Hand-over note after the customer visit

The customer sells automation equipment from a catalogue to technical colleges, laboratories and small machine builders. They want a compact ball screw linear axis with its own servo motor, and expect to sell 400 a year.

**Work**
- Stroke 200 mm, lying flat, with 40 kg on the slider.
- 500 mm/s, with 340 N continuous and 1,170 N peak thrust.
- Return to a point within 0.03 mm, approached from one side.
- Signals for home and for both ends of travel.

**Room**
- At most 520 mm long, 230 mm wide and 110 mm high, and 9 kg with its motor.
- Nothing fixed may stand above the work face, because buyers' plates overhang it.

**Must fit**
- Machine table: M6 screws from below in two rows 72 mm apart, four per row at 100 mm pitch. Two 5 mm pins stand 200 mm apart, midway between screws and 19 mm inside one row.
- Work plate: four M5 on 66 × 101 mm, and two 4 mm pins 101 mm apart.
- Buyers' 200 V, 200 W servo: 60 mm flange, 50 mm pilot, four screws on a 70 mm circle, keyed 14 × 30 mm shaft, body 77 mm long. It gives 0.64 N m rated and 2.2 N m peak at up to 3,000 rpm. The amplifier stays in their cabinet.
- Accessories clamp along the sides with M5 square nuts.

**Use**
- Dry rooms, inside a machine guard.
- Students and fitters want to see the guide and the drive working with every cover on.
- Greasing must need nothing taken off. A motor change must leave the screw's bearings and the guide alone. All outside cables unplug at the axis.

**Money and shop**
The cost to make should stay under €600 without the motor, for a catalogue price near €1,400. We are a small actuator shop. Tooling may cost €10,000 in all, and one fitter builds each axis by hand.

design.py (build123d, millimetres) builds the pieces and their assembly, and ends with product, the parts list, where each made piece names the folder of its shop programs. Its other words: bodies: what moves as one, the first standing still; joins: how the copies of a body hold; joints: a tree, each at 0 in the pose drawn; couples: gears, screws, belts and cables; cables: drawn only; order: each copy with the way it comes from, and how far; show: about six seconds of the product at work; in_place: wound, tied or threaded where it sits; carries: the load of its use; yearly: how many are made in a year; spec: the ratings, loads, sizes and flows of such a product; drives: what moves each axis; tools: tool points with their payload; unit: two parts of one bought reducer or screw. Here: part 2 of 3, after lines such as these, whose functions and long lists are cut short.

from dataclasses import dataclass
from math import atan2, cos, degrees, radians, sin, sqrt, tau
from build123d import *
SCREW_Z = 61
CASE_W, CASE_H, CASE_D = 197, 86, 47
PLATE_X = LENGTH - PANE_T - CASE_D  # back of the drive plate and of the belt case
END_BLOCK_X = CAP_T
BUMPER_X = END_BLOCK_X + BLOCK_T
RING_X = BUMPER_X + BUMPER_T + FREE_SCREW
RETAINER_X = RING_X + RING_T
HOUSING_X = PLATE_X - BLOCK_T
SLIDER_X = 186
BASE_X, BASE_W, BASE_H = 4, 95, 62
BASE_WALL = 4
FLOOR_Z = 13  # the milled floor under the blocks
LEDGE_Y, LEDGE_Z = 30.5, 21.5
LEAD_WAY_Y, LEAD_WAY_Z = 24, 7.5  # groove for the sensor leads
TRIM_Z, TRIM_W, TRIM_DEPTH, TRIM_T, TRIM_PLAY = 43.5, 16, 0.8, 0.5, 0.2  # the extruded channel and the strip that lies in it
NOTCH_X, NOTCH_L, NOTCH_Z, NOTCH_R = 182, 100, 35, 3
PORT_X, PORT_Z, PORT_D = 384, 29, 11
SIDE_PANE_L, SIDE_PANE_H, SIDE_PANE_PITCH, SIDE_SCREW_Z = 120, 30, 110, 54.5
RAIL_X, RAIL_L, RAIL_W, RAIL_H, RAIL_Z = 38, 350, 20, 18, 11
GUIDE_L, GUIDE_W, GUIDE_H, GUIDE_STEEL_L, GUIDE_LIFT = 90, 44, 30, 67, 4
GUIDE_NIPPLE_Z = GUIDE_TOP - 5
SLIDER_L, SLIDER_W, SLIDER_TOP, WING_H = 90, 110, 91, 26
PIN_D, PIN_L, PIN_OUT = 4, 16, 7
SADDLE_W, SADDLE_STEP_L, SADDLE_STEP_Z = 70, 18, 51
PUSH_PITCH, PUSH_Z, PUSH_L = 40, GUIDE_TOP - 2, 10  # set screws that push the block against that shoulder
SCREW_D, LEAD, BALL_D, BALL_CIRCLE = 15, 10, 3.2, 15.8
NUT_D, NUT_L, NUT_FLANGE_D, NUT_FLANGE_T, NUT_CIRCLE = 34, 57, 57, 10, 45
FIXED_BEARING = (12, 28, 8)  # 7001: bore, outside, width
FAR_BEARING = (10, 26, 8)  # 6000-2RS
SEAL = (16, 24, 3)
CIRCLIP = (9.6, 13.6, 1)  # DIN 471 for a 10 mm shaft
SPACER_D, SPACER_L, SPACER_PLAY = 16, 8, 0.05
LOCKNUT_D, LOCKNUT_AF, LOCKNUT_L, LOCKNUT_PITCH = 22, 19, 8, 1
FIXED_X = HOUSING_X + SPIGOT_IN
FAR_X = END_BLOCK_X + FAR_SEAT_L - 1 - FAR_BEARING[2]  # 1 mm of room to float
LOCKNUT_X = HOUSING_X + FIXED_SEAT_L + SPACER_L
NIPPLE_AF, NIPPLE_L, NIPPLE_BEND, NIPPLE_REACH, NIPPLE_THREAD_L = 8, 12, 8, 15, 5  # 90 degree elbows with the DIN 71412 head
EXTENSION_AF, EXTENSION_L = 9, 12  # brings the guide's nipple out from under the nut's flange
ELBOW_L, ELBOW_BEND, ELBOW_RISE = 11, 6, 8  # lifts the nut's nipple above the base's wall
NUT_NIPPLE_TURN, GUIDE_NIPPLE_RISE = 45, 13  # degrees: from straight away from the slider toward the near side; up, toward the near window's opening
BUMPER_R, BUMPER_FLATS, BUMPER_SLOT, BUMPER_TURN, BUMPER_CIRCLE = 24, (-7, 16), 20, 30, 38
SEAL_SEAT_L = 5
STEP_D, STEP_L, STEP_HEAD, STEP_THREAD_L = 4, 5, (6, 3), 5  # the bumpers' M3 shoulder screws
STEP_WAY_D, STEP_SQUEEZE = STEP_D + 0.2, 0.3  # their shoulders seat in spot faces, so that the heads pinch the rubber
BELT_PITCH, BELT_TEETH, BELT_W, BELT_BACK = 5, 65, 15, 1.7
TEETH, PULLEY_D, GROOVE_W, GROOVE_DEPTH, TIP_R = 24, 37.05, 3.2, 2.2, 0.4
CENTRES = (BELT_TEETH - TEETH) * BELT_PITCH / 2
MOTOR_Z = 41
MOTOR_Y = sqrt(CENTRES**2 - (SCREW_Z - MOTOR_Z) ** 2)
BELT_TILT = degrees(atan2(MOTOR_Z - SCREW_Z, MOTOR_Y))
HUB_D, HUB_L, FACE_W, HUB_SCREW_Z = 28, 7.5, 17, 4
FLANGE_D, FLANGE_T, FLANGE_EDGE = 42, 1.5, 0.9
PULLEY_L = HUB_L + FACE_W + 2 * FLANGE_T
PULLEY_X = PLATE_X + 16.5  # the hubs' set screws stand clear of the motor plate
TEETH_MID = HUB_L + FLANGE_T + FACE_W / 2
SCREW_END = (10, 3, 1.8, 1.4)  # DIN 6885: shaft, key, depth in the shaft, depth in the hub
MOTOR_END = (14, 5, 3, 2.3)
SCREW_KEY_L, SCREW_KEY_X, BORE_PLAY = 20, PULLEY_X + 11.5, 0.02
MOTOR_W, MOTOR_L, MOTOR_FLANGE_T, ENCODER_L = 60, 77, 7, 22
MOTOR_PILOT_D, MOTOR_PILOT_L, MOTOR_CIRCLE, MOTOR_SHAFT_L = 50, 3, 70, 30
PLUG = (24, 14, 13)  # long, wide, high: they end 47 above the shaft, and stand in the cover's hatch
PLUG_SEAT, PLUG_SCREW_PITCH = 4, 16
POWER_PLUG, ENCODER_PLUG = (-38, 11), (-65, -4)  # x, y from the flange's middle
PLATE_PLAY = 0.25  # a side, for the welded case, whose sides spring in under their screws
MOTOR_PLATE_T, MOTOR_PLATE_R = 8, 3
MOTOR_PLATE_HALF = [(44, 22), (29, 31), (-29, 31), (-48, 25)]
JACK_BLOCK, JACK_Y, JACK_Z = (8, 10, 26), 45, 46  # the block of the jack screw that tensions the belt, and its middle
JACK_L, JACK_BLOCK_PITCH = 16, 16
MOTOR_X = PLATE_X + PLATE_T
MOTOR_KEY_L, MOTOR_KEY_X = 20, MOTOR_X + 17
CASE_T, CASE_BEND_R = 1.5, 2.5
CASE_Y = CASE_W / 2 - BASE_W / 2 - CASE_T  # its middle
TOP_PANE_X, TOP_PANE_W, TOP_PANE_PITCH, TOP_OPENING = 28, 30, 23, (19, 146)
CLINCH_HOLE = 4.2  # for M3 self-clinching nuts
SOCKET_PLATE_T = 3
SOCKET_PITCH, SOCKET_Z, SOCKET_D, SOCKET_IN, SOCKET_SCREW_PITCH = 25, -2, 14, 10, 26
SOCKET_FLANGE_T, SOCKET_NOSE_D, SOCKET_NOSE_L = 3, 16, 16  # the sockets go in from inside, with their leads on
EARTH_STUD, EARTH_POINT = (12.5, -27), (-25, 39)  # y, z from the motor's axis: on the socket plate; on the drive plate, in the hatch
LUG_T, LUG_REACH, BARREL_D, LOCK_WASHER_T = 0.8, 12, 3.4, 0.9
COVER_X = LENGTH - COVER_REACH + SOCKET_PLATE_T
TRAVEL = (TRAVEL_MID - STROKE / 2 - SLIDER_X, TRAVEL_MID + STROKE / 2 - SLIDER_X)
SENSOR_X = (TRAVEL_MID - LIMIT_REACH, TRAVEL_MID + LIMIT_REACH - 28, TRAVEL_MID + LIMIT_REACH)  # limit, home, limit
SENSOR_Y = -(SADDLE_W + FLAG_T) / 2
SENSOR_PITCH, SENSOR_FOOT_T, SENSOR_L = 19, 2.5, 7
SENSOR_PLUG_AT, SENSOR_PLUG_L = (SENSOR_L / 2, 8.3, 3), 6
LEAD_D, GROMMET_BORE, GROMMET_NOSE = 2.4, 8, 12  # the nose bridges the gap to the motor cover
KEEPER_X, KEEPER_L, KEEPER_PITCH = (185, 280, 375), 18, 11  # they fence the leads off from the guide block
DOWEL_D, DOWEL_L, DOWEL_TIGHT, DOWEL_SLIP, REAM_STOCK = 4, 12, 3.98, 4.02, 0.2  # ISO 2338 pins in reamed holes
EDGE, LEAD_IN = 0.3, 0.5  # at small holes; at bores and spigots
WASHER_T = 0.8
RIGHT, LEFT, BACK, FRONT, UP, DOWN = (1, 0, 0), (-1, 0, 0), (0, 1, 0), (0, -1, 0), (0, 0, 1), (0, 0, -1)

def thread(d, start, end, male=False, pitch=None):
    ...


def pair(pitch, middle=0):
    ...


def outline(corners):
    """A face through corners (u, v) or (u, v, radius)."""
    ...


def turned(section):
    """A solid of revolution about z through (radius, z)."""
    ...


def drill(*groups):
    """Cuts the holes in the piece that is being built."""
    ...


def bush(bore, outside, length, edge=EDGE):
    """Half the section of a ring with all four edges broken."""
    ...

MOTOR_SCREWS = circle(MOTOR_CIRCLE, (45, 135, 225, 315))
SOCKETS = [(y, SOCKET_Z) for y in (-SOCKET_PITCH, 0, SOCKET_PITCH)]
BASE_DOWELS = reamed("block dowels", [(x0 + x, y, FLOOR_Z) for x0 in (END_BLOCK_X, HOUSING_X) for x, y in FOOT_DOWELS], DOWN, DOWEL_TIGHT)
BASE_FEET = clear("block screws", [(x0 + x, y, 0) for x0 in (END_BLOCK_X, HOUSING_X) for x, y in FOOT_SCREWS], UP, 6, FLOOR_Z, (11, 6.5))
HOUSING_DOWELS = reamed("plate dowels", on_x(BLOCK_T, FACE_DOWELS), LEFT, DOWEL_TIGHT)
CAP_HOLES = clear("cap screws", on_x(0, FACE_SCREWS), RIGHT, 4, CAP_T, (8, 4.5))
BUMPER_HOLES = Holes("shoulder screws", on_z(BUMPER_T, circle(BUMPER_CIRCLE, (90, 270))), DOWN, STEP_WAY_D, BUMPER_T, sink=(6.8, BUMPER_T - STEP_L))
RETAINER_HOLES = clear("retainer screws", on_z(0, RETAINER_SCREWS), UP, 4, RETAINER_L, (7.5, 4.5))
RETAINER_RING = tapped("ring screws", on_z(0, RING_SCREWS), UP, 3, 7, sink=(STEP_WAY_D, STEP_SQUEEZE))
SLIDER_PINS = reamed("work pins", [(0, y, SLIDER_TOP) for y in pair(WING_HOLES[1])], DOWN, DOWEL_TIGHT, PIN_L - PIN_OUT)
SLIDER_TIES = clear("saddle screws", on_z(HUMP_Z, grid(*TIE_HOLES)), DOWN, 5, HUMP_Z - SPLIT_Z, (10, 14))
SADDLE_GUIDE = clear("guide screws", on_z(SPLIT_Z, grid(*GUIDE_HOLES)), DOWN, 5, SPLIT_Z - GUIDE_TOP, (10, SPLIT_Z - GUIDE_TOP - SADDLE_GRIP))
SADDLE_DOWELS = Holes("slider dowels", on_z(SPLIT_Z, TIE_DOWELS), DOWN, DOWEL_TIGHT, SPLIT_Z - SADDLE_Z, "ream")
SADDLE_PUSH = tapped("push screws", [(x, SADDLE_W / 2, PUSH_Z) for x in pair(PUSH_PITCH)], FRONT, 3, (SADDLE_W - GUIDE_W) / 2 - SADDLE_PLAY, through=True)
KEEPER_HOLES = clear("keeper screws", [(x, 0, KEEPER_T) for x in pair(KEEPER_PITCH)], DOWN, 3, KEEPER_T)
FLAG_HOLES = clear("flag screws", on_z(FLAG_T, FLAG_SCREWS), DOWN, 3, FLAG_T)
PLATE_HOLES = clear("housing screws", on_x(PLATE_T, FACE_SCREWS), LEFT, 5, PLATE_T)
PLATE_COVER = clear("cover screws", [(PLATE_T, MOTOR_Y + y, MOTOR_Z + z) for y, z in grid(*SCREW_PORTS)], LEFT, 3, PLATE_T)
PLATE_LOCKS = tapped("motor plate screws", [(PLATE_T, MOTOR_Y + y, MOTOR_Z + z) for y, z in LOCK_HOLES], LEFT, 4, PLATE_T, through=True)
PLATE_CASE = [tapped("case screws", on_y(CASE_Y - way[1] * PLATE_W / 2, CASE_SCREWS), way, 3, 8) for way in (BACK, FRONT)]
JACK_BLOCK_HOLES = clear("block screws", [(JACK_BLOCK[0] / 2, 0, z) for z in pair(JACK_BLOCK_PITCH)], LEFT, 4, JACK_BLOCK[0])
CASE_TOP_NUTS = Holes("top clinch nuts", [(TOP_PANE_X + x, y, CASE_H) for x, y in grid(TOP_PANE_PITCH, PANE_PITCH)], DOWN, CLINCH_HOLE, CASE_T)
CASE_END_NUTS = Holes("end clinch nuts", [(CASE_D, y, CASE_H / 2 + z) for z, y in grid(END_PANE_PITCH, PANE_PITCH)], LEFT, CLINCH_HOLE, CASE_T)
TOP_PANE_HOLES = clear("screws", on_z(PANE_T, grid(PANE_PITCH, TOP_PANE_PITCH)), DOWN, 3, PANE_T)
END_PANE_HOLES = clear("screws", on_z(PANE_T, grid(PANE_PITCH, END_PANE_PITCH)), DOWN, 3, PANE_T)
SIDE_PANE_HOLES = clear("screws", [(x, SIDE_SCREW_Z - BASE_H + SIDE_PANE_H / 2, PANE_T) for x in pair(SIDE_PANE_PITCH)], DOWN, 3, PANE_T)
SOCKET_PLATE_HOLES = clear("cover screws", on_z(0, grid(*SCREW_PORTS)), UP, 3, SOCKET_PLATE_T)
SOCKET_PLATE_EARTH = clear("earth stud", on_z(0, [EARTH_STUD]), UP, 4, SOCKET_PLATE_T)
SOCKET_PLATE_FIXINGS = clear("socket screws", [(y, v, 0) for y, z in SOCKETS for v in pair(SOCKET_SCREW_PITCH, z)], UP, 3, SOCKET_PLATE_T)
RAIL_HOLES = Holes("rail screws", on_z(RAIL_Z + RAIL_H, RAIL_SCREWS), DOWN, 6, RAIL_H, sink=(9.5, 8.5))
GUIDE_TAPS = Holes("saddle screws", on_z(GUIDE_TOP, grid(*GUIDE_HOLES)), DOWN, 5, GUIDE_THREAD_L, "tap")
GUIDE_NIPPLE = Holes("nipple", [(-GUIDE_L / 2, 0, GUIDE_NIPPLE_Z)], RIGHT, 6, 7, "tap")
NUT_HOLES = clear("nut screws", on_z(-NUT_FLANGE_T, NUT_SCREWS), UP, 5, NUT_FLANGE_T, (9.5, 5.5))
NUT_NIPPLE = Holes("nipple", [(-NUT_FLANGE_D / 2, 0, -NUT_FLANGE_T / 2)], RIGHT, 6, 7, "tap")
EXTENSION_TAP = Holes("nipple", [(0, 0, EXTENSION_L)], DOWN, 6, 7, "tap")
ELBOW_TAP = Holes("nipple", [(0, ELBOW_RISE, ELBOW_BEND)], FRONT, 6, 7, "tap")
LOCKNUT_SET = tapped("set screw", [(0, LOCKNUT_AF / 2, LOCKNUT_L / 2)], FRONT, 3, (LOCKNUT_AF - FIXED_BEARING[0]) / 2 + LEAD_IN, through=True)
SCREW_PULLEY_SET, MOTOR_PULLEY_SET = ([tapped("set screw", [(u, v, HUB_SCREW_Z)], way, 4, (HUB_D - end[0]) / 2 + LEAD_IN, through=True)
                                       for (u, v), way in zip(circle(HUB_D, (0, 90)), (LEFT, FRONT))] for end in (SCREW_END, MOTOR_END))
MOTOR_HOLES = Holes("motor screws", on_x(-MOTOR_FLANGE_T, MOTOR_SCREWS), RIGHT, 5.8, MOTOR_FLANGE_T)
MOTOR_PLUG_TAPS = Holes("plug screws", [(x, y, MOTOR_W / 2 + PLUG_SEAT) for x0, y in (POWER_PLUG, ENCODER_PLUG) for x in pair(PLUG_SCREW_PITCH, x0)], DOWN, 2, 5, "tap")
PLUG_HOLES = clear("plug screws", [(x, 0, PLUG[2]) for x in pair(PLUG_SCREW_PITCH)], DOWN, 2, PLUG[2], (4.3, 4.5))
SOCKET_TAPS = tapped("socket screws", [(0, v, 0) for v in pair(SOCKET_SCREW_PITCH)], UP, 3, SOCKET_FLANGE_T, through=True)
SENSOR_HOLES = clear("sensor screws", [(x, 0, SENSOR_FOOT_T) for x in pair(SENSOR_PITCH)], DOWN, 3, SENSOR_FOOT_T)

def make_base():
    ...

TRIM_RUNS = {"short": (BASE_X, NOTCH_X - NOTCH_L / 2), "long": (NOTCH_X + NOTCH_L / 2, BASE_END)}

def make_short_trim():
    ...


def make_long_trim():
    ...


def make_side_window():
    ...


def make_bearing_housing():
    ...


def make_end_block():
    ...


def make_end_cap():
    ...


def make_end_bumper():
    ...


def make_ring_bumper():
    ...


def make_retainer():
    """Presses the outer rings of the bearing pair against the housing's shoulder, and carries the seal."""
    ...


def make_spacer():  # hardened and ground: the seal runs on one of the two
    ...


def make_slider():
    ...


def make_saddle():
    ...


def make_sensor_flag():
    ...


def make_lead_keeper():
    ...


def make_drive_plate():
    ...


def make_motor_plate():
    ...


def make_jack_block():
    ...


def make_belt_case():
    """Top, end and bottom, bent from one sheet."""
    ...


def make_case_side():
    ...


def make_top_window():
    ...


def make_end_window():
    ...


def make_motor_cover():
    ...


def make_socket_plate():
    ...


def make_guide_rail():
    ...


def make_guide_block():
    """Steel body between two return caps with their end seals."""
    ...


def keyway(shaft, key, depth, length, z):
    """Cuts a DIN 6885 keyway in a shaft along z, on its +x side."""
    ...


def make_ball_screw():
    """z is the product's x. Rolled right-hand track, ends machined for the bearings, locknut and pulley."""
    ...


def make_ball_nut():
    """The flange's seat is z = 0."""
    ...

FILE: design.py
def grease_fitting(across_flats, length):
    """A hexagon on an M6 spigot; it seats on z = 0."""
    with BuildPart() as fitting:
        with BuildSketch():
            RegularPolygon(across_flats / 2, 6, major_radius=False, rotation=30)
        extrude(amount=length)
        Cylinder(3, NIPPLE_THREAD_L, align=(Align.CENTER, Align.CENTER, Align.MAX))
    return fitting.part


def make_nipple():
    """Its head points along x."""
    body, head = grease_fitting(NIPPLE_AF, NIPPLE_L), [(-7, 3), (-6, 2), (-4, 2), (-2.5, 3.2), (0, 2), (0, 0)]
    section = [(0, 0), (0, 3), *((NIPPLE_REACH + x, r) for x, r in head)]
    with BuildPart() as nipple:
        add(body)
        revolve(Plane.XY.offset(NIPPLE_BEND) * outline(section), Axis((0, 0, NIPPLE_BEND), RIGHT))
    return nipple.part


def make_nipple_extension():
    body = grease_fitting(EXTENSION_AF, EXTENSION_L)
    with BuildPart() as extension:
        add(body)
        drill(EXTENSION_TAP)
    return extension.part


def make_nipple_elbow():
    """It seats on z = 0, and its tapped mouth looks along y."""
    with BuildPart() as elbow:
        with Locations((0, ELBOW_RISE, 0)):
            Box(EXTENSION_AF, ELBOW_RISE + EXTENSION_AF / 2, ELBOW_L, align=(Align.CENTER, Align.MAX, Align.MIN))
        Cylinder(3, NIPPLE_THREAD_L, align=(Align.CENTER, Align.CENTER, Align.MAX))
        drill(ELBOW_TAP)
    return elbow.part


def ring(bore, outside, width):
    with BuildPart() as part:
        revolve(Plane.XZ * outline(bush(bore, outside, width, 0.2)), Axis.Z)
    return part.part


def bearing_rings(bore, outside, width):
    split_d = bore + 0.32 * (outside - bore)
    return ring(bore, split_d, width), ring(split_d + 0.1, outside, width)


def make_locknut():  # M12 x 1
    with BuildPart() as nut:
        revolve(Plane.XZ * outline(bush(FIXED_BEARING[0], LOCKNUT_D, LOCKNUT_L, LEAD_IN)), Axis.Z)
        with BuildSketch():
            Rectangle(LOCKNUT_AF, LOCKNUT_AF)
        extrude(amount=LOCKNUT_L, mode=Mode.INTERSECT)
        drill(LOCKNUT_SET)
    return nut.part


def make_circlip():
    bore, outside, t = CIRCLIP
    with BuildPart() as clip:
        with BuildSketch():
            Circle(outside / 2)
            with Locations((bore / 2 + 1.6, 0)):
                RectangleRounded(3.4, 8, 1.5)
            Circle(bore / 2, mode=Mode.SUBTRACT)
            Rectangle(outside, 1.5, align=(Align.MIN, Align.CENTER), mode=Mode.SUBTRACT)
            with Locations(*((bore / 2 + 1.6, y) for y in pair(4.6))):
                Circle(0.75, mode=Mode.SUBTRACT)
        extrude(amount=t)
    return clip.part


def make_key(size, length):
    with BuildPart() as key:
        with BuildSketch(Plane.YZ):
            SlotOverall(length, size, rotation=90)
        extrude(amount=size)
    return key.part


GROOVE_R = PULLEY_D / 2 - GROOVE_DEPTH + GROOVE_W / 2  # to the centre of a groove's round bottom


def pulley_section():
    """24 round-bottomed grooves for an HTD 5M belt."""
    with BuildSketch() as face:
        Circle(PULLEY_D / 2)
        with PolarLocations(GROOVE_R + GROOVE_W / 2, TEETH):
            SlotCenterToCenter(GROOVE_W, GROOVE_W, mode=Mode.SUBTRACT)
        fillet([v for v in face.vertices() if Vector(v).length > PULLEY_D / 2 - 0.01], TIP_R)
    return face.sketch


def pulley(shaft, key, _, key_depth, set_screws):
    """Hub with two set screws, and the teeth between two flanges."""
    start, end, r, root, rim = HUB_L + FLANGE_T, PULLEY_L - FLANGE_T, (shaft + BORE_PLAY) / 2, PULLEY_D / 2, FLANGE_D / 2
    hub = [(0, 0), (HUB_D / 2 - LEAD_IN, 0), (HUB_D / 2, LEAD_IN), (HUB_D / 2, HUB_L), (rim, HUB_L), (rim, HUB_L + FLANGE_EDGE), (root, start), (0, start)]
    flange = [(0, end), (root, end), (rim, PULLEY_L - FLANGE_EDGE), (rim, PULLEY_L), (0, PULLEY_L)]
    bore = [(0, 0), (r + LEAD_IN, 0), (r, LEAD_IN), (r, PULLEY_L), (0, PULLEY_L)]
    with BuildPart() as wheel:
        revolve(Plane.XZ * outline(hub), Axis.Z)
        extrude(Plane.XY.offset(start) * pulley_section(), FACE_W, dir=UP)
        revolve(Plane.XZ * outline(flange), Axis.Z)
        revolve(Plane.XZ * outline(bore), Axis.Z, mode=Mode.SUBTRACT)
        Box(shaft / 2 + key_depth, key, PULLEY_L, align=(Align.MIN, Align.CENTER, Align.MIN), mode=Mode.SUBTRACT)
        drill(*set_screws)
    return wheel.part


def make_screw_pulley():
    return pulley(*SCREW_END, SCREW_PULLEY_SET)


def make_motor_pulley():
    return pulley(*MOTOR_END, MOTOR_PULLEY_SET)


def make_belt():
    """Round the screw pulley at the origin and the motor pulley on +x."""  # its teeth are half ellipses
    land, arc, pitch_r = PULLEY_D + 0.04, TEETH // 2, TEETH * BELT_PITCH / tau
    teeth = []
    for k in range(BELT_TEETH):  # counted from the top of the screw pulley, toward the motor
        run = k * BELT_PITCH
        half, run = divmod(run, CENTRES + arc * BELT_PITCH)
        turn = degrees(max(run - CENTRES, 0) / pitch_r)
        spot = Pos(min(run, CENTRES) - CENTRES / 2, 0) * Rot(Z=90 - turn) * Pos(GROOVE_R + 0.4, 0)
        teeth.append(Pos(CENTRES / 2, 0) * Rot(Z=180 * half) * spot)
    with BuildPart() as belt:
        with BuildSketch():
            with Locations((CENTRES / 2, 0)):
                SlotCenterToCenter(CENTRES, land + 2 * BELT_BACK)
                SlotCenterToCenter(CENTRES, land, mode=Mode.SUBTRACT)
            with Locations(*teeth):
                Ellipse(GROOVE_W / 2 + 0.25, GROOVE_W / 2 - 0.1)
        extrude(amount=BELT_W / 2, both=True)
    return belt.part


def make_servo_motor():
    """The flange's face is x = 0; the two sockets look up, into the cover's hatch."""
    frame = MOTOR_L - ENCODER_L
    with BuildPart() as motor:
        with BuildSketch(Plane.YZ):
            Rectangle(MOTOR_W, MOTOR_W)
            Circle(MOTOR_CIRCLE / 2 + 5, mode=Mode.INTERSECT)
        extrude(amount=-frame)
        with BuildSketch(Plane.YZ.offset(-MOTOR_FLANGE_T)):  # room for the screws
            with Locations(*((y * 1.2, z * 1.2) for y, z in MOTOR_SCREWS)):
                RectangleRounded(20, 20, 5)
        extrude(amount=-frame, mode=Mode.SUBTRACT)
        with BuildSketch(Plane.YZ.offset(-frame)) as encoder:
            Rectangle(MOTOR_W - 2, MOTOR_W - 2)
            chamfer(encoder.vertices(), 17)
        extrude(amount=-ENCODER_L)
        chamfer(motor.faces().sort_by(Axis.X)[0].edges(), 1.5)
        with BuildSketch(Plane.YZ):
            Circle(MOTOR_PILOT_D / 2)
        extrude(amount=MOTOR_PILOT_L)
        with BuildSketch(Plane.YZ.offset(MOTOR_PILOT_L)):
            Circle(MOTOR_END[0] / 2 + 0.05)
        extrude(amount=-frame, mode=Mode.SUBTRACT)
        sockets = Plane.XY.offset(MOTOR_W / 2 + PLUG_SEAT)
        with BuildSketch(sockets):
            with Locations(POWER_PLUG, ENCODER_PLUG):
                RectangleRounded(PLUG[0] - 1, PLUG[1], 1)
        extrude(amount=-PLUG_SEAT - 3)
        with BuildSketch(sockets):
            with Locations(POWER_PLUG, ENCODER_PLUG):
                Trapezoid(9.2, 6.2, 80)
        extrude(amount=-4.2, mode=Mode.SUBTRACT)
        drill(MOTOR_HOLES, MOTOR_PLUG_TAPS)
    return motor.part


def make_motor_shaft():
    r, inside = MOTOR_END[0] / 2, MOTOR_L - ENCODER_L - MOTOR_PILOT_L - 0.1
    with BuildPart() as shaft:
        revolve(Plane.XZ * outline([(0, -inside), (r, -inside), (r, MOTOR_SHAFT_L - LEAD_IN), (r - LEAD_IN, MOTOR_SHAFT_L), (0, MOTOR_SHAFT_L)]), Axis.Z)
        keyway(*MOTOR_END[:3], MOTOR_KEY_L, MOTOR_KEY_X - MOTOR_X)
    return shaft.part


def make_plug():
    """Angled motor plug with a keyed nose; its lead leaves toward -x."""
    with BuildPart() as plug:
        with BuildSketch():
            RectangleRounded(*PLUG[:2], 1)
        extrude(amount=PLUG[2])
        with BuildSketch():
            Trapezoid(9, 6, 80)
        extrude(amount=-4)
        drill(PLUG_HOLES)
    return plug.part


def make_socket():
    """Round panel socket with a key; its tapped flange bears on the panel's inside, z = 0."""
    with BuildPart() as socket:
        with BuildSketch():
            SlotOverall(SOCKET_SCREW_PITCH + 8, 18, rotation=90)
        extrude(amount=SOCKET_FLANGE_T)
        Cylinder(SOCKET_D / 2, SOCKET_IN, align=(Align.CENTER, Align.CENTER, Align.MIN))
        Cylinder(SOCKET_NOSE_D / 2, SOCKET_NOSE_L, align=(Align.CENTER, Align.CENTER, Align.MAX))
        with BuildSketch(Plane.XY.offset(-SOCKET_NOSE_L)):
            Circle(6.5)
            with Locations((0, 6.5)):
                Rectangle(2, 3, mode=Mode.SUBTRACT)
            with PolarLocations(3, 4, 45):
                Circle(0.75, mode=Mode.SUBTRACT)
        extrude(amount=9, mode=Mode.SUBTRACT)
        drill(SOCKET_TAPS)
    return socket.part


def make_sensor():
    """Slot sensor with a 5 mm gap, on a two-hole foot."""
    low = (Align.CENTER, Align.CENTER, Align.MIN)
    with BuildPart() as sensor:
        Box(SENSOR_PITCH + 7, 12, SENSOR_FOOT_T, align=low)
        Box(SENSOR_L, 12, 13, align=low)
        with Locations((0, *SENSOR_PLUG_AT[1:])):
            Box(SENSOR_L, 5, 5)
        with BuildSketch(Plane(SENSOR_PLUG_AT, x_dir=BACK, z_dir=RIGHT)):
            Trapezoid(3.6, 3.1, 80)
        extrude(amount=-4.1, mode=Mode.SUBTRACT)
        with Locations((0, 0, 5)):
            Box(10, 5, 10, align=low, mode=Mode.SUBTRACT)
        drill(SENSOR_HOLES)
    return sensor.part


def make_sensor_plug():
    with BuildPart() as plug:
        with BuildSketch(Plane.YZ):
            Rectangle(4, 4)
        extrude(amount=SENSOR_PLUG_L)
        with BuildSketch(Plane.YZ):
            Trapezoid(3.5, 3, 80)
        extrude(amount=-4)
    return plug.part


def make_grommet():
    bore, waist, lip, end = GROMMET_BORE / 2, PORT_D / 2, 1.5, BASE_WALL + GROMMET_NOSE
    section = [(bore, -lip), (waist + 1, -lip, 0.5), (waist + 1, 0), (waist, 0), (waist, BASE_WALL), (waist + 1, BASE_WALL),
               (waist + 1, BASE_WALL + lip, 0.5), (waist, BASE_WALL + lip), (waist, end, 0.5), (bore, end)]
    with BuildPart() as grommet:
        revolve(Plane.XZ * outline(section), Axis.Z)
    return grommet.part


def socket_screw(d, length, head, key, socket_depth):
    """head: half its section, from the bearing face up."""
    tip, top = 0.12 * d, head[-1][1]
    with BuildPart() as screw:
        revolve(Plane.XZ * outline([(0, -length), (d / 2 - tip, -length), (d / 2, tip - length), (d / 2, 0), *head, (0, top)]), Axis.Z)
        with BuildSketch(Plane.XY.offset(top)):
            RegularPolygon(key / 2, 6, major_radius=False)
        extrude(amount=-socket_depth, mode=Mode.SUBTRACT)
    return screw.part


def cap_screw(d, length):  # ISO 4762
    head, key = {2: (3.8, 1.5), 3: (5.5, 2.5), 4: (7, 3), 5: (8.5, 4), 6: (10, 5)}[d]
    return socket_screw(d, length, [(head / 2, 0), (head / 2, 0.9 * d), (0.45 * head, d)], key, 0.55 * d)


def button_screw(d, length):  # ISO 7380
    head, high = 1.9 * d, 0.55 * d
    dome = [(head / 2, 0), (head / 2, 0.15 * high), (0.4 * head, 0.85 * high, 0.35 * d), (0.23 * head, high)]
    return socket_screw(d, length, dome, {3: 2, 4: 2.5, 5: 3}[d], 0.6 * high)


def make_shoulder_screw():
    """Its shoulder seats on z = 0."""
    r, head, top = STEP_D / 2, STEP_HEAD[0] / 2, STEP_L + STEP_HEAD[1]
    return socket_screw(3, STEP_THREAD_L, [(r, 0), (r, STEP_L), (head, STEP_L), (head, top - EDGE), (head - EDGE, top)], 2, 2)


def set_screw(d, length):  # ISO 4026
    return socket_screw(d, length, [(d / 2 - 0.1, 0)], d / 2, 0.39 * length)


def dowel(d, length):  # ISO 2338
    r, edge = d / 2, 0.1 * d
    return turned([(0, 0), (r - edge, 0), (r, edge), (r, length - edge), (r - edge, length), (0, length)])


def make_washer():  # ISO 7089 M4
    return turned([(2.15, 0), (4.5, 0), (4.5, WASHER_T), (2.15, WASHER_T)])


def make_lock_washer():
    return turned([(2.15, 0), (4, 0), (4, LOCK_WASHER_T), (2.15, LOCK_WASHER_T)])


def make_earth_lug():
    """Ring terminal for M4; its barrel points along x."""
    with BuildPart() as lug:
        with BuildSketch():
            Circle(4)
            Rectangle(LUG_REACH, BARREL_D - 1, align=(Align.MIN, Align.CENTER))
            Circle(2.15, mode=Mode.SUBTRACT)
        extrude(amount=LUG_T)
        with BuildSketch(Plane.YZ.offset(LUG_REACH)):
            with Locations((0, BARREL_D / 2 + 0.1)):
                Circle(BARREL_D / 2)
        extrude(amount=-6)
    return lug.part


def make_earth_nut():  # ISO 10511 M4
    with BuildPart() as nut:
        with BuildSketch():
            RegularPolygon(3.5, 6, major_radius=False)
        extrude(amount=3.2)
        Cylinder(3.4, 5, align=(Align.CENTER, Align.CENTER, Align.MIN))
        Hole(2)
    return nut.part


def make_clinch_nut():
    return turned([(1.5, -0.9), (CLINCH_HOLE / 2, -0.9), (CLINCH_HOLE / 2, 0), (3.15, 0), (3.15, 1.5), (1.5, 1.5)])


# ================================================================ places
def on_screw(x, turn=0):
    """On the screw's axis: z along it, x turned from the product's y by turn."""
    return Location(Plane((x, 0, SCREW_Z), x_dir=BACK, z_dir=RIGHT)) * Rot(Z=turn)


def on_motor(x, turn=0):
    return Pos(0, MOTOR_Y, MOTOR_Z - SCREW_Z) * on_screw(x, turn)


def on_wall(x, y, z, side):
    """On a wall that faces -y (side -1) or +y (side 1): z out of it, y up."""
    return Location(Plane((x, y, z), x_dir=(-side, 0, 0), z_dir=(0, side, 0)))


SCREW_TURN = 90 + BELT_TILT  # each pulley has a groove under a tooth of the belt
MOTOR_TURN = SCREW_TURN - 180 / TEETH
AT_SLIDER, AT_PLATE, AT_CASE = Pos(SLIDER_X, 0, 0), Pos(PLATE_X, 0, 0), Pos(PLATE_X, CASE_Y, 0)
AT_MOTOR = Pos(MOTOR_X, MOTOR_Y, MOTOR_Z)
AT_NUT = on_screw(SLIDER_X - SLIDER_L / 2)
AT_BUMPER = on_screw(BUMPER_X, BUMPER_TURN)
AT_LOCKNUT = on_screw(LOCKNUT_X)
AT_PULLEYS = (on_screw(PULLEY_X, SCREW_TURN), on_motor(PULLEY_X, MOTOR_TURN))
AT_JACK_BLOCK = Pos(MOTOR_X + JACK_BLOCK[0] / 2, JACK_Y, JACK_Z)
AT_JACK_SCREW = on_wall(MOTOR_X + JACK_BLOCK[0] / 2, MOTOR_Y + MOTOR_PLATE_HALF[-1][0] - JACK_L, JACK_Z, -1)  # its tip bears on the motor plate's edge
AT_EXTENSION = Location(Plane((SLIDER_X - GUIDE_L / 2, 0, GUIDE_NIPPLE_Z), x_dir=FRONT, z_dir=LEFT)) * Rot(Z=GUIDE_NIPPLE_RISE)
AT_ELBOW = on_wall(SLIDER_X - (SLIDER_L + NUT_FLANGE_T) / 2, -NUT_FLANGE_D / 2, SCREW_Z, -1)
AT_NIPPLES = (AT_EXTENSION * Pos(0, 0, EXTENSION_L), AT_ELBOW * Location(Plane((0, ELBOW_RISE, ELBOW_BEND), x_dir=LEFT, z_dir=BACK)) * Rot(Z=NUT_NIPPLE_TURN))
AT_FLAG = on_wall(SLIDER_X, -SADDLE_W / 2, 0, -1)
AT_SENSORS = [Pos(x, SENSOR_Y, LEDGE_Z) for x in SENSOR_X]
AT_KEEPERS = [Pos(x, SENSOR_Y, LEDGE_Z) for x in KEEPER_X]
AT_SIDE_WINDOWS = [on_wall(NOTCH_X, side * BASE_W / 2, BASE_H - SIDE_PANE_H / 2, side) for side in (-1, 1)]
AT_CASE_SIDES = [on_wall(PLATE_X, y, 0, -1) for y in (CASE_Y - CASE_W / 2 + CASE_T, CASE_Y + CASE_W / 2)]
AT_TOP_WINDOW = Pos(PLATE_X + TOP_PANE_X, CASE_Y, CASE_H) * Rot(Z=90)
AT_END_WINDOW = Location(Plane((PLATE_X + CASE_D, CASE_Y, CASE_H / 2), x_dir=BACK, z_dir=RIGHT))
AT_SOCKET_PLATE = on_motor(COVER_X - SOCKET_PLATE_T)
AT_SOCKETS = [on_motor(COVER_X) * Pos(y, z) for y, z in SOCKETS]
AT_EARTH_POINT = on_motor(PLATE_X) * Pos(*EARTH_POINT) * Rot(X=180)
AT_EARTH_STUD = on_motor(COVER_X) * Pos(*EARTH_STUD)
AT_LUGS = [AT_EARTH_POINT * Pos(0, 0, LOCK_WASHER_T), *(AT_EARTH_STUD * Pos(0, 0, LOCK_WASHER_T + k * LUG_T) * Rot(Z=180 * k) for k in (0, 1))]
AT_PLUGS = [AT_MOTOR * Pos(x, y, MOTOR_W / 2 + PLUG_SEAT) for x, y in (POWER_PLUG, ENCODER_PLUG)]
SET_SCREW_L, LOCK_SET_SCREW_L = 5, 4


def trim_places(run):
    return [on_wall(sum(TRIM_RUNS[run]) / 2, side * (BASE_W / 2 - TRIM_DEPTH), TRIM_Z, side) for side in (-1, 1)]


def set_screw_places(place, set_screws, shaft, key, depth, _):
    """One screw bears on the key, the other on the shaft."""
    tips = (shaft / 2 - depth + key, shaft / 2)
    return [holes.seats(place, tip + SET_SCREW_L - HUB_D / 2)[0] for holes, tip in zip(set_screws, tips)]


AT_SET_SCREWS = set_screw_places(AT_PULLEYS[0], SCREW_PULLEY_SET, *SCREW_END) + set_screw_places(AT_PULLEYS[1], MOTOR_PULLEY_SET, *MOTOR_END)


def dowel_places(holes, place=Location()):
    return holes.seats(place, -holes.depth)


if __name__ == "__main__":
    pin, small_button, long_button = dowel(DOWEL_D, DOWEL_L), button_screw(3, 6), button_screw(3, 8)
    m5x20, m5x16, m4x16 = cap_screw(5, 20), cap_screw(5, 16), cap_screw(4, 16)
    fixed_inner, fixed_outer = bearing_rings(*FIXED_BEARING)
    far_inner, far_outer = bearing_rings(*FAR_BEARING)
    fixed_places = [on_screw(FIXED_X + k * FIXED_BEARING[2]) for k in (0, 1)]
    plug, socket, shoulder_screw = make_plug(), make_socket(), make_shoulder_screw()

    def each(piece, places):
        return [place * piece for place in places]

    assembly = Compound(children=[
        Location() * make_base(),  # Base-1
        Location() * make_guide_rail(),  # Guide rail-1
        *each(cap_screw(5, 18), RAIL_HOLES.seats()),  # Rail screw
        *each(pin, dowel_places(BASE_DOWELS)),  # Block dowel
        *each(cap_screw(6, 16), BASE_FEET.seats()),  # Block screw
        *each(make_short_trim(), trim_places("short")),  # Short trim
        *each(make_long_trim(), trim_places("long")),  # Long trim
        *each(make_side_window(), AT_SIDE_WINDOWS),  # Side window
        *each(small_button, [s for at in AT_SIDE_WINDOWS for s in SIDE_PANE_HOLES.seats(at)]),  # Side window screw
        *each(make_sensor(), AT_SENSORS),  # Slot sensor
        *each(long_button, [s for at in AT_SENSORS for s in SENSOR_HOLES.seats(at)]),  # Sensor screw
        *each(make_sensor_plug(), [at * Pos(SENSOR_PLUG_AT) for at in AT_SENSORS]),  # Sensor plug
        *each(make_lead_keeper(), AT_KEEPERS),  # Lead keeper
        *each(small_button, [s for at in AT_KEEPERS for s in KEEPER_HOLES.seats(at)]),  # Keeper screw
        on_wall(PORT_X, BASE_W / 2 - BASE_WALL, PORT_Z, 1) * make_grommet(),  # Base grommet-1

        Pos(END_BLOCK_X, 0, 0) * make_end_block(),  # End block-1
        Location() * make_end_cap(),  # End cap-1
        *each(m4x16, CAP_HOLES.seats()),  # Cap screw
        AT_BUMPER * make_end_bumper(),  # End bumper-1
        *each(shoulder_screw, BUMPER_HOLES.seats(AT_BUMPER, -STEP_L - STEP_SQUEEZE)),  # Bumper screw
        on_screw(FAR_X) * far_inner,  # Far bearing inner ring-1
        on_screw(FAR_X) * far_outer,  # Far bearing outer ring-1
        on_screw(FAR_X - CIRCLIP[2]) * make_circlip(),  # Circlip-1

        Pos(HOUSING_X, 0, 0) * make_bearing_housing(),  # Bearing housing-1
        *each(fixed_inner, fixed_places),  # Thrust bearing inner ring
        *each(fixed_outer, fixed_places),  # Thrust bearing outer ring
        on_screw(RETAINER_X) * make_retainer(),  # Retainer-1
        *each(m4x16, RETAINER_HOLES.seats(on_screw(RETAINER_X))),  # Retainer screw
        on_screw(FIXED_X - SEAL_SEAT_L) * ring(*SEAL),  # Shaft seal-1
        on_screw(RING_X) * make_ring_bumper(),  # Ring bumper-1
        *each(shoulder_screw, RETAINER_RING.seats(on_screw(RETAINER_X))),  # Ring screw
        on_screw(0, SCREW_TURN) * make_ball_screw(),  # Ball screw-1
        *each(make_spacer(), [on_screw(FIXED_X - SPACER_L), on_screw(LOCKNUT_X - SPACER_L)]),  # Spacer
        AT_LOCKNUT * make_locknut(),  # Locknut-1
        *each(set_screw(3, LOCK_SET_SCREW_L), LOCKNUT_SET.seats(AT_LOCKNUT, LOCK_SET_SCREW_L + (FIXED_BEARING[0] - LOCKNUT_AF) / 2)),  # Locknut set screw

        AT_SLIDER * make_guide_block(),  # Guide block-1
        AT_SLIDER * make_saddle(),  # Saddle-1
        *each(button_screw(5, 10), SADDLE_GUIDE.seats(AT_SLIDER)),  # Saddle screw
        *each(set_screw(3, PUSH_L), SADDLE_PUSH.seats(AT_SLIDER, PUSH_L - (SADDLE_W - GUIDE_W) / 2)),  # Push screw
        *each(pin, SADDLE_DOWELS.seats(AT_SLIDER, -DOWEL_L / 2)),  # Saddle dowel
        AT_SLIDER * make_slider(),  # Slider-1
        *each(m5x16, SLIDER_TIES.seats(AT_SLIDER)),  # Slider screw
        *each(dowel(PIN_D, PIN_L), dowel_places(SLIDER_PINS, AT_SLIDER)),  # Work pin
        AT_NUT * make_ball_nut(),  # Ball nut-1
        *each(m5x16, NUT_HOLES.seats(AT_NUT)),  # Nut screw
        AT_EXTENSION * make_nipple_extension(),  # Nipple extension-1
        AT_ELBOW * make_nipple_elbow(),  # Nipple elbow-1
        *each(make_nipple(), AT_NIPPLES),  # Grease nipple
        AT_FLAG * make_sensor_flag(),  # Sensor flag-1
        *each(small_button, FLAG_HOLES.seats(AT_FLAG)),  # Flag screw

        AT_PLATE * make_drive_plate(),  # Drive plate-1
        *each(pin, dowel_places(HOUSING_DOWELS, Pos(HOUSING_X, 0, 0))),  # Plate dowel
        *each(m5x20, PLATE_HOLES.seats(AT_PLATE)),  # Plate screw
        AT_MOTOR * make_motor_plate(),  # Motor plate-1
        *each(make_washer(), PLATE_LOCKS.seats(AT_PLATE, MOTOR_PLATE_T)),  # Tension washer
        *each(m4x16, PLATE_LOCKS.seats(AT_PLATE, MOTOR_PLATE_T + WASHER_T)),  # Tension screw
        AT_JACK_BLOCK * make_jack_block(),  # Jack block-1
        *each(m4x16, JACK_BLOCK_HOLES.seats(AT_JACK_BLOCK)),  # Jack block screw
        AT_JACK_SCREW * cap_screw(4, JACK_L),  # Jack screw-1
        AT_MOTOR * make_servo_motor(),  # Servo motor-1
        on_motor(MOTOR_X, MOTOR_TURN) * make_motor_shaft(),  # Motor shaft-1
        *each(m5x16, MOTOR_HOLES.seats(AT_MOTOR)),  # Motor screw
        AT_PLUGS[0] * plug,  # Power plug-1
        AT_PLUGS[1] * plug,  # Encoder plug-1
        *each(cap_screw(2, 12), [s for at in AT_PLUGS for s in PLUG_HOLES.seats(at)]),  # Plug screw
        AT_PULLEYS[0] * make_screw_pulley(),  # Screw pulley-1
        AT_PULLEYS[1] * make_motor_pulley(),  # Motor pulley-1
        on_screw(SCREW_KEY_X, SCREW_TURN) * Pos(SCREW_END[0] / 2 - SCREW_END[2], 0) * make_key(SCREW_END[1], SCREW_KEY_L),  # Screw key-1
        on_motor(MOTOR_KEY_X, MOTOR_TURN) * Pos(MOTOR_END[0] / 2 - MOTOR_END[2], 0) * make_key(MOTOR_END[1], MOTOR_KEY_L),  # Motor key-1
        *each(set_screw(4, SET_SCREW_L), AT_SET_SCREWS),  # Pulley set screw
        on_screw(PULLEY_X + TEETH_MID, BELT_TILT) * make_belt(),  # Timing belt-1

        Pos(COVER_X, MOTOR_Y, MOTOR_Z) * make_motor_cover(),  # Motor cover-1
        *each(cap_screw(3, 20), PLATE_COVER.seats(AT_PLATE)),  # Cover screw
        AT_SOCKET_PLATE * make_socket_plate(),  # Socket plate-1
        *each(button_screw(3, 10), SOCKET_PLATE_HOLES.seats(AT_SOCKET_PLATE)),  # Socket plate screw
        AT_SOCKETS[0] * socket,  # Sensor socket-1
        AT_SOCKETS[1] * socket,  # Encoder socket-1
        AT_SOCKETS[2] * socket,  # Power socket-1
        *each(small_button, SOCKET_PLATE_FIXINGS.seats(AT_SOCKET_PLATE)),  # Socket screw
        *each(make_lock_washer(), [AT_EARTH_POINT, AT_EARTH_STUD]),  # Earth washer
        *each(make_earth_lug(), AT_LUGS),  # Earth lug
        AT_LUGS[0] * Pos(0, 0, LUG_T) * cap_screw(4, 8),  # Earth screw-1
        *each(button_screw(4, 12), SOCKET_PLATE_EARTH.seats(AT_SOCKET_PLATE)),  # Earth stud
        AT_LUGS[2] * Pos(0, 0, LUG_T) * make_earth_nut(),  # Earth nut-1

        AT_CASE * make_belt_case(),  # Belt case-1
        *each(make_case_side(), AT_CASE_SIDES),  # Case side
        *each(make_clinch_nut(), [s * Rot(X=180) for holes in (CASE_TOP_NUTS, CASE_END_NUTS) for s in holes.seats(AT_CASE, -CASE_T)]),  # Clinch nut
        *each(long_button, [s for holes in PLATE_CASE for s in holes.seats(AT_PLATE, CASE_T + PLATE_PLAY)]),  # Case screw
        AT_TOP_WINDOW * make_top_window(),  # Top window-1
        AT_END_WINDOW * make_end_window(),  # End window-1
        *each(small_button, TOP_PANE_HOLES.seats(AT_TOP_WINDOW) + END_PANE_HOLES.seats(AT_END_WINDOW)),  # Case window screw
    ])


# ================================================================ the product
def copies(name, count, first=1):
    return [f"{name}-{k}" for k in range(first, first + count)]


def made(folder, material, finish, **more):
    return {"folder": folder, "material": material, "finish": finish, **more}


def bought(name, finish=None, grams=None, **more):
    return {"bought": name, **({"finish": finish} if finish else {}), **({"grams": grams} if grams else {}), **more}


def put(names, way, travel, **more):
    return {"put": [names] if isinstance(names, str) else names, "from": list(way), "travel": travel, **more}


def group(name, first, *steps):
    return {"group": name, "steps": [{"put": [first] if isinstance(first, str) else first}, *steps]}


def out_of(place):
    return tuple(Plane(place).z_dir)


def cable(d, finish, *points):
    return {"d": d, "finish": finish, "through": [["frame", list(p), list(way)] for p, way in points]}


def sensor_lead(x, across, up):
    """Down into the groove, along it, across behind the rail's end, through the grommet, and along the motor to the sensor socket."""
    y, z, bend = -(LEDGE_Y + LEAD_WAY_Y) / 2 - across, LEAD_WAY_Z + 2.2 + up, 9
    crossing, raised, gap = (RAIL_X + RAIL_L + HOUSING_X) / 2, FLOOR_Z + 3 + up, MOTOR_Y - MOTOR_W / 2 - 4
    start = Vector(x + SENSOR_PLUG_L, SENSOR_Y, LEDGE_Z) + SENSOR_PLUG_AT
    return cable(LEAD_D, "grey plastic",
                 (start, RIGHT), ((start.X + 22, y, z), RIGHT),
                 ((crossing - bend - 19, y, z), RIGHT), ((crossing - bend, y, raised), RIGHT), ((crossing + across, y + bend + across, raised), BACK),
                 ((crossing + across, 6, raised), BACK), ((PORT_X + across, BASE_W / 2 - 7, PORT_Z + up), BACK), ((PORT_X + across, gap - bend, PORT_Z + up), BACK),
                 ((PORT_X - bend, gap + across, PORT_Z + up), LEFT), ((MOTOR_X - MOTOR_L - 15, gap + across, PORT_Z + up), LEFT),
                 ((SOCKET_X, MOTOR_Y - SOCKET_PITCH + across, MOTOR_Z + SOCKET_Z + up), LEFT))


def motor_lead(d, finish, plug_at, socket_y):
    """Back over the motor, and down through the hatch to its socket."""
    start = (plug_at * Pos(-PLUG[0] / 2, 0, PLUG[2] / 2)).position
    return cable(d, finish, (start, LEFT), ((MOTOR_X - MOTOR_L - 6, start.Y, start.Z), LEFT), ((SOCKET_X, MOTOR_Y + socket_y, MOTOR_Z + SOCKET_Z), LEFT))


def earth_wires():
    """From the power socket's earth pole to the stud, and from the stud over the motor, past its plugs, to the drive plate."""
    frame, feed, onward = ((at * Pos(LUG_REACH, 0, BARREL_D / 2)).position for at in AT_LUGS)
    pole, bend = Vector(SOCKET_X, MOTOR_Y + SOCKET_PITCH, MOTOR_Z + SOCKET_Z - 4.5), 9
    lane = MOTOR_Y + ENCODER_PLUG[1] - PLUG[1], MOTOR_Z + MOTOR_W / 2 + PLUG_SEAT
    return [cable(LEAD_D, "green plastic", (pole, RIGHT), (pole + (1.5 * bend, bend / 2, -1.1 * bend), DOWN), (feed + (bend, bend, 0), LEFT), (feed, FRONT)),
            cable(LEAD_D, "green plastic", (onward, FRONT), (onward + (bend, -bend, 0), RIGHT), ((MOTOR_X - MOTOR_L - 3, *lane), RIGHT),
                  ((MOTOR_X + ENCODER_PLUG[0] + PLUG[0] / 2, *lane), RIGHT), (frame + (-bend, bend, 0), RIGHT), (frame, FRONT))]


SOCKET_X = COVER_X + SOCKET_IN
MOTOR_TORQUE, MOTOR_PEAK, MOTOR_RPM, EFFICIENCY = 0.64, 2.2, 3000, 0.85
THRUST, PEAK_THRUST = (round(torque * tau * EFFICIENCY / (LEAD / 1000), -1) for torque in (MOTOR_TORQUE, MOTOR_PEAK))
PAYLOAD_KG = 40
EXTRUDED, PLATE, SILVER, CASE_PAINT = "aluminium 6063-T6", "aluminium 6061-T6", "anodised aluminium", "#c9c9d2 paint"
BALL_SCREW = "ball screw set 15 x 10, class C7, flanged nut with wipers, ends machined"
GUIDE = "linear guide HSR20LR, black chrome, rail 350"
THRUST_BEARING = "angular contact ball bearing 7001, 12 x 28 x 8, sealed, paired back to back"
SENSOR = "slot photo sensor with latching plug, 5 mm gap, 24 V 15 mA, NPN"
PULLEY = "timing pulley HTD 24-5M-15, two flanges, bore {} H7 with DIN 6885 keyway, two M4 in the hub"
SOCKET = "panel socket M16, rear mounted, keyed, {}, leads potted in"  # nothing live lies bare under the hatch
NIPPLE_THREAD = thread(6, (0, 0, 0), (0, 0, -NIPPLE_THREAD_L), True)
MOTOR = "AC servo motor HG-KR23K, 200 V 200 W, 0.64 N m, 3000 rpm, 22-bit absolute encoder"

product = {
    "name": "Ball screw linear axis, 200 mm stroke, folded-back motor",
    "yearly": 400,
    "pieces": {
        "Base": made("base", EXTRUDED, SILVER),
        "Short trim": made("short_trim", "PET", "#1fb0ac plastic"),
        "Long trim": made("long_trim", "PET", "#1fb0ac plastic"),
        "Side window": made("side_window", "PC", "clear"),
        "End block": made("end_block", PLATE, SILVER),
        "End cap": made("end_cap", PLATE, SILVER),
        "End bumper": made("end_bumper", "rubber", "#d2c22a rubber"),
        "Bearing housing": made("bearing_housing", PLATE, SILVER),
        "Retainer": made("retainer", "free-cutting steel 11SMnPb30", "nickel"),
        "Ring bumper": made("ring_bumper", "rubber", "#d8d4a4 rubber"),
        "Spacer": made("spacer", "steel C45", "blackened steel"),
        "Saddle": made("saddle", PLATE, SILVER),
        "Slider": made("slider", EXTRUDED, SILVER),
        "Sensor flag": made("sensor_flag", "stainless steel 304", "stainless steel"),
        "Lead keeper": made("lead_keeper", "stainless steel 304", "stainless steel"),
        "Drive plate": made("drive_plate", PLATE, SILVER),
        "Motor plate": made("motor_plate", PLATE, SILVER),
        "Jack block": made("jack_block", PLATE, SILVER),
        "Motor cover": made("motor_cover", EXTRUDED, SILVER),
        "Socket plate": made("socket_plate", "aluminium 5052-H32", SILVER),
        "Belt case": made("belt_case", "steel DC01", CASE_PAINT),
        "Case side": made("case_side", "steel DC01", CASE_PAINT),
        "Top window": made("top_window", "PC", "clear"),
        "End window": made("end_window", "PC", "clear"),

        "Ball screw": bought(BALL_SCREW, "polished steel", 520, material="steel",
                             threads=[thread(FIXED_BEARING[0], (0, 0, PULLEY_X), (0, 0, LOCKNUT_X - 2), True, LOCKNUT_PITCH)]),
        "Ball nut": bought(BALL_SCREW, "steel", 330, material="steel", threads=NUT_NIPPLE.threads()),
        "Guide rail": bought(GUIDE, "blackened steel", 800, material="steel"),
        "Guide block": bought(GUIDE, "blackened steel", 470, material="steel", threads=GUIDE_TAPS.threads() + GUIDE_NIPPLE.threads()),
        "Thrust bearing inner ring": bought(THRUST_BEARING, "steel", 7, material="steel"),
        "Thrust bearing outer ring": bought(THRUST_BEARING, "steel", 16, material="steel"),
        "Far bearing inner ring": bought("BEARING 6000"),
        "Far bearing outer ring": bought("BEARING 6000"),
        "Shaft seal": bought("radial shaft seal 16 x 24 x 3", "black rubber", 1, material="rubber NBR"),
        "Circlip": bought("circlip DIN 471 10 x 1", "blackened steel", 0.4, material="spring steel", flexible=True),
        "Locknut": bought("ball screw support locknut M12 x 1, 19 square", "blackened steel", 14, material="steel",
                          threads=[thread(FIXED_BEARING[0], (0, 0, 0), (0, 0, LOCKNUT_L), pitch=LOCKNUT_PITCH), *LOCKNUT_SET.threads()]),
        "Grease nipple": bought("grease nipple DIN 71412 C M6, 90 degrees", "zinc steel", 6, material="steel", threads=[NIPPLE_THREAD]),
        "Nipple extension": bought("grease nipple extension M6, 12 long", "zinc steel", 5, material="steel", threads=[NIPPLE_THREAD, *EXTENSION_TAP.threads()]),
        "Nipple elbow": bought("grease nipple elbow M6, 90 degrees, outside to inside thread", "zinc steel", 8, material="steel", threads=[NIPPLE_THREAD, *ELBOW_TAP.threads()]),
        "Screw pulley": bought(PULLEY.format(SCREW_END[0]), "aluminium", 60, material="aluminium", threads=[t for holes in SCREW_PULLEY_SET for t in holes.threads()]),
        "Motor pulley": bought(PULLEY.format(MOTOR_END[0]), "aluminium", 54, material="aluminium", threads=[t for holes in MOTOR_PULLEY_SET for t in holes.threads()]),
        "Screw key": bought("parallel key DIN 6885 A 3 x 3 x 20", "steel", 1.4, material="steel"),
        "Motor key": bought("parallel key DIN 6885 A 5 x 5 x 20", "steel", 4, material="steel"),
        "Timing belt": bought("timing belt HTD 325-5M-15, urethane with aramid cord", "#d6d4cc rubber", 18, material="rubber"),
        "Servo motor": bought(MOTOR, "dark grey paint", 815, threads=MOTOR_PLUG_TAPS.threads()),  # the motor that this axis takes
        "Motor shaft": bought(MOTOR, "steel", 95, material="steel"),
        "Power plug": bought("motor power plug, keyed, 3 poles and earth, 250 V 6 A", "black plastic", 7),
        "Encoder plug": bought("encoder plug, keyed, 9 poles, shielded", "black plastic", 7),
        "Power socket": bought(SOCKET.format("3 poles and earth, 250 V 10 A"), "nickel", 16, threads=SOCKET_TAPS.threads()),
        "Encoder socket": bought(SOCKET.format("8 poles, shielded"), "nickel", 16, threads=SOCKET_TAPS.threads()),
        "Sensor socket": bought(SOCKET.format("5 poles"), "nickel", 16, threads=SOCKET_TAPS.threads()),
        "Slot sensor": bought(SENSOR, "black plastic", 3),
        "Sensor plug": bought(SENSOR, "white plastic", 0.3),
        "Earth lug": bought("ring terminal M4 for 0.75 mm2, tinned copper", "nickel", 0.7, material="copper"),
        "Earth washer": bought("toothed lock washer DIN 6798 A4", "zinc steel", 0.2, material="steel"),  # bites through the anodising
        "Earth screw": bought("ISO4762 M4x8", "zinc steel"),
        "Earth stud": bought("ISO7380 M4x12", "stainless steel"),
        "Earth nut": bought("ISO10511 M4"),
        "Base grommet": bought("sleeved grommet 8 x 11 x 4, sleeve 12 long", "black rubber", 1.2, material="rubber"),
        "Clinch nut": bought("CLINCH M3"),
        "Tension washer": bought("ISO7089 M4"),
        "Work pin": bought("ISO2338 4x16"),
        **{name: bought("ISO2338 4x12") for name in ("Block dowel", "Saddle dowel", "Plate dowel")},
        "Block screw": bought("ISO4762 M6x16"),
        "Rail screw": bought("ISO4762 M5x18", "blackened steel"),
        "Plate screw": bought("ISO4762 M5x20"),
        **{name: bought("ISO4762 M5x16") for name in ("Slider screw", "Nut screw", "Motor screw")},
        **{name: bought("ISO4762 M4x16") for name in ("Cap screw", "Retainer screw", "Tension screw", "Jack block screw", "Jack screw")},
        "Cover screw": bought("ISO4762 M3x20"),
        **{name: bought("socket shoulder screw 4 x 5, M3", "stainless steel", 1.3, material="stainless steel", threads=[thread(3, (0, 0, 0), (0, 0, -STEP_THREAD_L), True)])
           for name in ("Bumper screw", "Ring screw")},
        "Plug screw": bought("ISO4762 M2x12"),
        "Saddle screw": bought("ISO7380 M5x10"),
        "Socket plate screw": bought("ISO7380 M3x10", "stainless steel"),
        **{name: bought("ISO7380 M3x8", "stainless steel") for name in ("Sensor screw", "Case screw")},
        **{name: bought("ISO7380 M3x6", "stainless steel") for name in ("Side window screw", "Flag screw", "Keeper screw", "Socket screw", "Case window screw")},
        "Pulley set screw": bought("ISO4026 M4x5"),
        "Push screw": bought("ISO4026 M3x10"),
        "Locknut set screw": bought("ISO4026 M3x4", "brass"),  # softer than the thread that it bears on
    },
    "bodies": {
        "frame": ["Base-1"],
        "slider": ["Slider-1", "Saddle-1", "Guide block-1", "Ball nut-1", "Sensor flag-1", "Nipple extension-1", "Nipple elbow-1", *copies("Saddle screw", 4), *copies("Push screw", 2), *copies("Saddle dowel", 2),
                   *copies("Slider screw", 4), *copies("Work pin", 2), *copies("Nut screw", 4), *copies("Grease nipple", 2), *copies("Flag screw", 2)],
        "screw": ["Ball screw-1", *copies("Thrust bearing inner ring", 2), "Far bearing inner ring-1", "Circlip-1", *copies("Spacer", 2), "Locknut-1",
                  "Locknut set screw-1", "Screw key-1", "Screw pulley-1", *copies("Pulley set screw", 2)],
        "rotor": ["Motor shaft-1", "Motor key-1", "Motor pulley-1", *copies("Pulley set screw", 2, 3)],
    },
    "joins": [
        *[[pin, "Base-1", "press"] for pin in copies("Block dowel", 4)],
        *[[pin, "Saddle-1", "press"] for pin in copies("Saddle dowel", 2)],
        *[[pin, "Bearing housing-1", "press"] for pin in copies("Plate dowel", 2)],
        *[[pin, "Slider-1", "press"] for pin in copies("Work pin", 2)],
        *[[nut, "Belt case-1", "press"] for nut in copies("Clinch nut", 8)],
        *[[side, "Belt case-1", "weld"] for side in copies("Case side", 2)],  # TIG, ground flush
        *[[strip, "Base-1", "glue"] for strip in copies("Short trim", 2) + copies("Long trim", 2)],  # self-adhesive
        ["Shaft seal-1", "Retainer-1", "press"],
        ["Far bearing inner ring-1", "Ball screw-1", "press"],
    ],
    "joints": [
        {"name": "travel", "type": "slide", "on": "frame", "moves": "slider", "at": [SLIDER_X, 0, SCREW_Z], "axis": RIGHT, "range": TRAVEL},
        {"name": "screw", "type": "hinge", "on": "frame", "moves": "screw", "at": [FIXED_X + FIXED_BEARING[2], 0, SCREW_Z], "axis": RIGHT},
        {"name": "rotor", "type": "hinge", "on": "frame", "moves": "rotor", "at": [MOTOR_X, MOTOR_Y, MOTOR_Z], "axis": RIGHT},
    ],
    "couples": [
        {"follows": "screw", "drive": "travel", "ratio": -360 / LEAD, "between": ["Ball screw-1", "Ball nut-1"], "unit": True},
        {"follows": "rotor", "drive": "screw", "between": ["Motor pulley-1", "Screw pulley-1"], "belt": "Timing belt-1"},
    ],
    "drives": [{"joint": "travel", "by": ["Servo motor-1", "Motor shaft-1"], "rated": THRUST, "peak": PEAK_THRUST, "speed": MOTOR_RPM * LEAD / 60, "brake": False}],
    "tools": [{"on": "Slider-1", "at": [SLIDER_X, 0, SLIDER_TOP], "payload_kg": PAYLOAD_KG}],
    # It stands by itself, and at work is located by two pins and bolted down by the eight M6 in its milled underside.
    "carries": [{"on": ["Slider-1"], "newtons": round(PAYLOAD_KG * 9.81)}],
    # The MR-J4-20 amplifier stands in a cabinet behind a 5 A breaker, and trips on overload; the stop button opens its safe-torque-off inputs through a safety relay.
    # There is no brake, so the axis works lying flat; its top is open, so it runs inside the machine's guard.
    # Motor rail: amplifier, 3 x 200 V, 1.3 A rated and 4.6 A peak; power socket, lead 4 x 0.75 mm2 (U, V, W, earth to the motor's frame), power plug.
    # Earth: power socket, stud on the socket plate, screw in the drive plate, 0.75 mm2 green and yellow;
    # cover, housing and base are bonded through their screws, whose threads and seats are left bare
    # Encoder rail: amplifier, 5 V 0.2 A and its backup cell; encoder socket, shielded lead of three pairs, encoder plug.
    # Sensor rail: cabinet, 24 V DC 45 mA behind a 0.5 A fuse; sensor socket, one three-core lead each: far limit (LSP), home (DOG), near limit (LSN). The limits are normally closed.
    # LSP stops the motor's forward turn, anticlockwise seen on its shaft's end, which drives the slider to the far end.
    "cables": [
        motor_lead(6, "orange rubber", AT_PLUGS[0], SOCKET_PITCH),
        motor_lead(5, "black rubber", AT_PLUGS[1], 0),
        *[sensor_lead(x, *lane) for x, lane in zip(SENSOR_X, ((1.3, -0.8), (-1.3, -0.8), (0, 1.5)))],
        *earth_wires(),
    ],
    # Screws on screw, pulleys, slider, bumpers, jack block and keepers go in with medium thread locker; those through the polycarbonate go in dry.
    "order": [
        {"put": ["Base-1"]},
        put("Base grommet-1", BACK, 20),
        # The sensor leads are threaded in through the grommet by their small plugs; their socket hangs outside until the motor cover is on.
        *[put(list(unit), UP, 50) for unit in zip(copies("Slot sensor", 3), copies("Sensor plug", 3))],
        put(copies("Sensor screw", 6), UP, 50),
        put(copies("Lead keeper", 3), UP, 55),
        put(copies("Keeper screw", 6), UP, 50),
        put("Guide rail-1", UP, 60),
        put(copies("Rail screw", 6), UP, 60),
        group("saddle", "Saddle-1", put(copies("Saddle dowel", 2), UP, 20), put("Sensor flag-1", FRONT, 20), put(copies("Flag screw", 2), FRONT, 20)),
        group("guide block", "Guide block-1", put("Nipple extension-1", LEFT, 20), put("Grease nipple-1", LEFT, 20),
              put("@saddle", UP, 30), put(copies("Push screw", 2), BACK, 20), put(copies("Saddle screw", 4), UP, 40)),
        put("@guide block", LEFT, 240),  # onto the rail's far end, because the sensor leads cross behind the other
        put(copies("Block dowel", 4), UP, 60),
        group("retainer", "Retainer-1", put("Shaft seal-1", RIGHT, 20)),
        group("support", "Bearing housing-1",
              put(copies("Plate dowel", 2), RIGHT, 20),
              put(["Thrust bearing inner ring-2", "Thrust bearing outer ring-2"], LEFT, 30),
              put(["Thrust bearing inner ring-1", "Thrust bearing outer ring-1"], LEFT, 30),
              put("@retainer", LEFT, 20), put(copies("Retainer screw", 4), LEFT, 30),
              put("Ring bumper-1", LEFT, 20), put(copies("Ring screw", 2), LEFT, 20)),
        group("end block", "End block-1", put("End bumper-1", RIGHT, 20), put(copies("Bumper screw", 2), RIGHT, 25)),
        group("slider", "Slider-1", put(copies("Work pin", 2), UP, 20)),
        group("spindle", ["Ball screw-1", "Ball nut-1"],
              put("Nipple elbow-1", FRONT, 20), put("Grease nipple-2", UP, 20), put("@slider", RIGHT, 330), put(copies("Nut screw", 4), LEFT, 25),
              put("Spacer-1", RIGHT, 80), put("@support", RIGHT, 95), put("Spacer-2", RIGHT, 55),
              put("Locknut-1", RIGHT, 45), put("Locknut set screw-1", UP, 35),
              put("@end block", LEFT, 40), put(["Far bearing inner ring-1", "Far bearing outer ring-1"], LEFT, 25), put("Circlip-1", LEFT, 15)),
        put("@spindle", UP, 70),
        put(copies("Block screw", 8), DOWN, 30),
        put(copies("Slider screw", 4), UP, 40),  # the nut's screws, so far only snug, are then tightened with the slider run up to the housing
        put("End cap-1", LEFT, 20),
        put(copies("Cap screw", 4), LEFT, 25),
        put("Drive plate-1", RIGHT, 50),
        put(copies("Plate screw", 4), RIGHT, 40),
        put("Motor plate-1", RIGHT, 30),
        put(copies("Tension washer", 4), RIGHT, 20),
        put(copies("Tension screw", 4), RIGHT, 30),
        group("jack", "Jack block-1", put("Jack screw-1", FRONT, 20)),
        put("@jack", RIGHT, 20),
        put(copies("Jack block screw", 2), RIGHT, 25),
        group("motor", ["Servo motor-1", "Motor shaft-1"], put("Motor key-1", out_of(AT_SET_SCREWS[2]), 15)),
        put("@motor", LEFT, 50),
        put(copies("Motor screw", 4), LEFT, 90),
        put("Screw key-1", out_of(AT_SET_SCREWS[0]), 30),
        group("belt drive", ["Screw pulley-1", "Motor pulley-1"],
              *[put(name, out_of(at), 15) for name, at in zip(copies("Pulley set screw", 4), AT_SET_SCREWS)], {"put": ["Timing belt-1"], "in_place": "wound"}),
        # The belt drive goes on with the motor plate slack, and its set screws are tightened. The jack screw then pushes the plate
        # until the belt pulls 130 N (a span rings at 170 Hz), and holds it there while the tension screws are locked.
        put("@belt drive", RIGHT, 40),
        put("Motor cover-1", LEFT, 100),
        put(copies("Cover screw", 4), RIGHT, 45),
        group("sockets", "Socket plate-1",
              put(["Encoder socket-1", "Power socket-1"], RIGHT, 25), put(copies("Socket screw", 4, 3), LEFT, 25),
              put("Earth stud-1", LEFT, 20), *(put(name, RIGHT, 20) for name in ("Earth washer-2", "Earth lug-2", "Earth lug-3", "Earth nut-1"))),
        put("@sockets", LEFT, 30),  # the free ends of its leads go in first
        put(copies("Socket plate screw", 4), LEFT, 25),
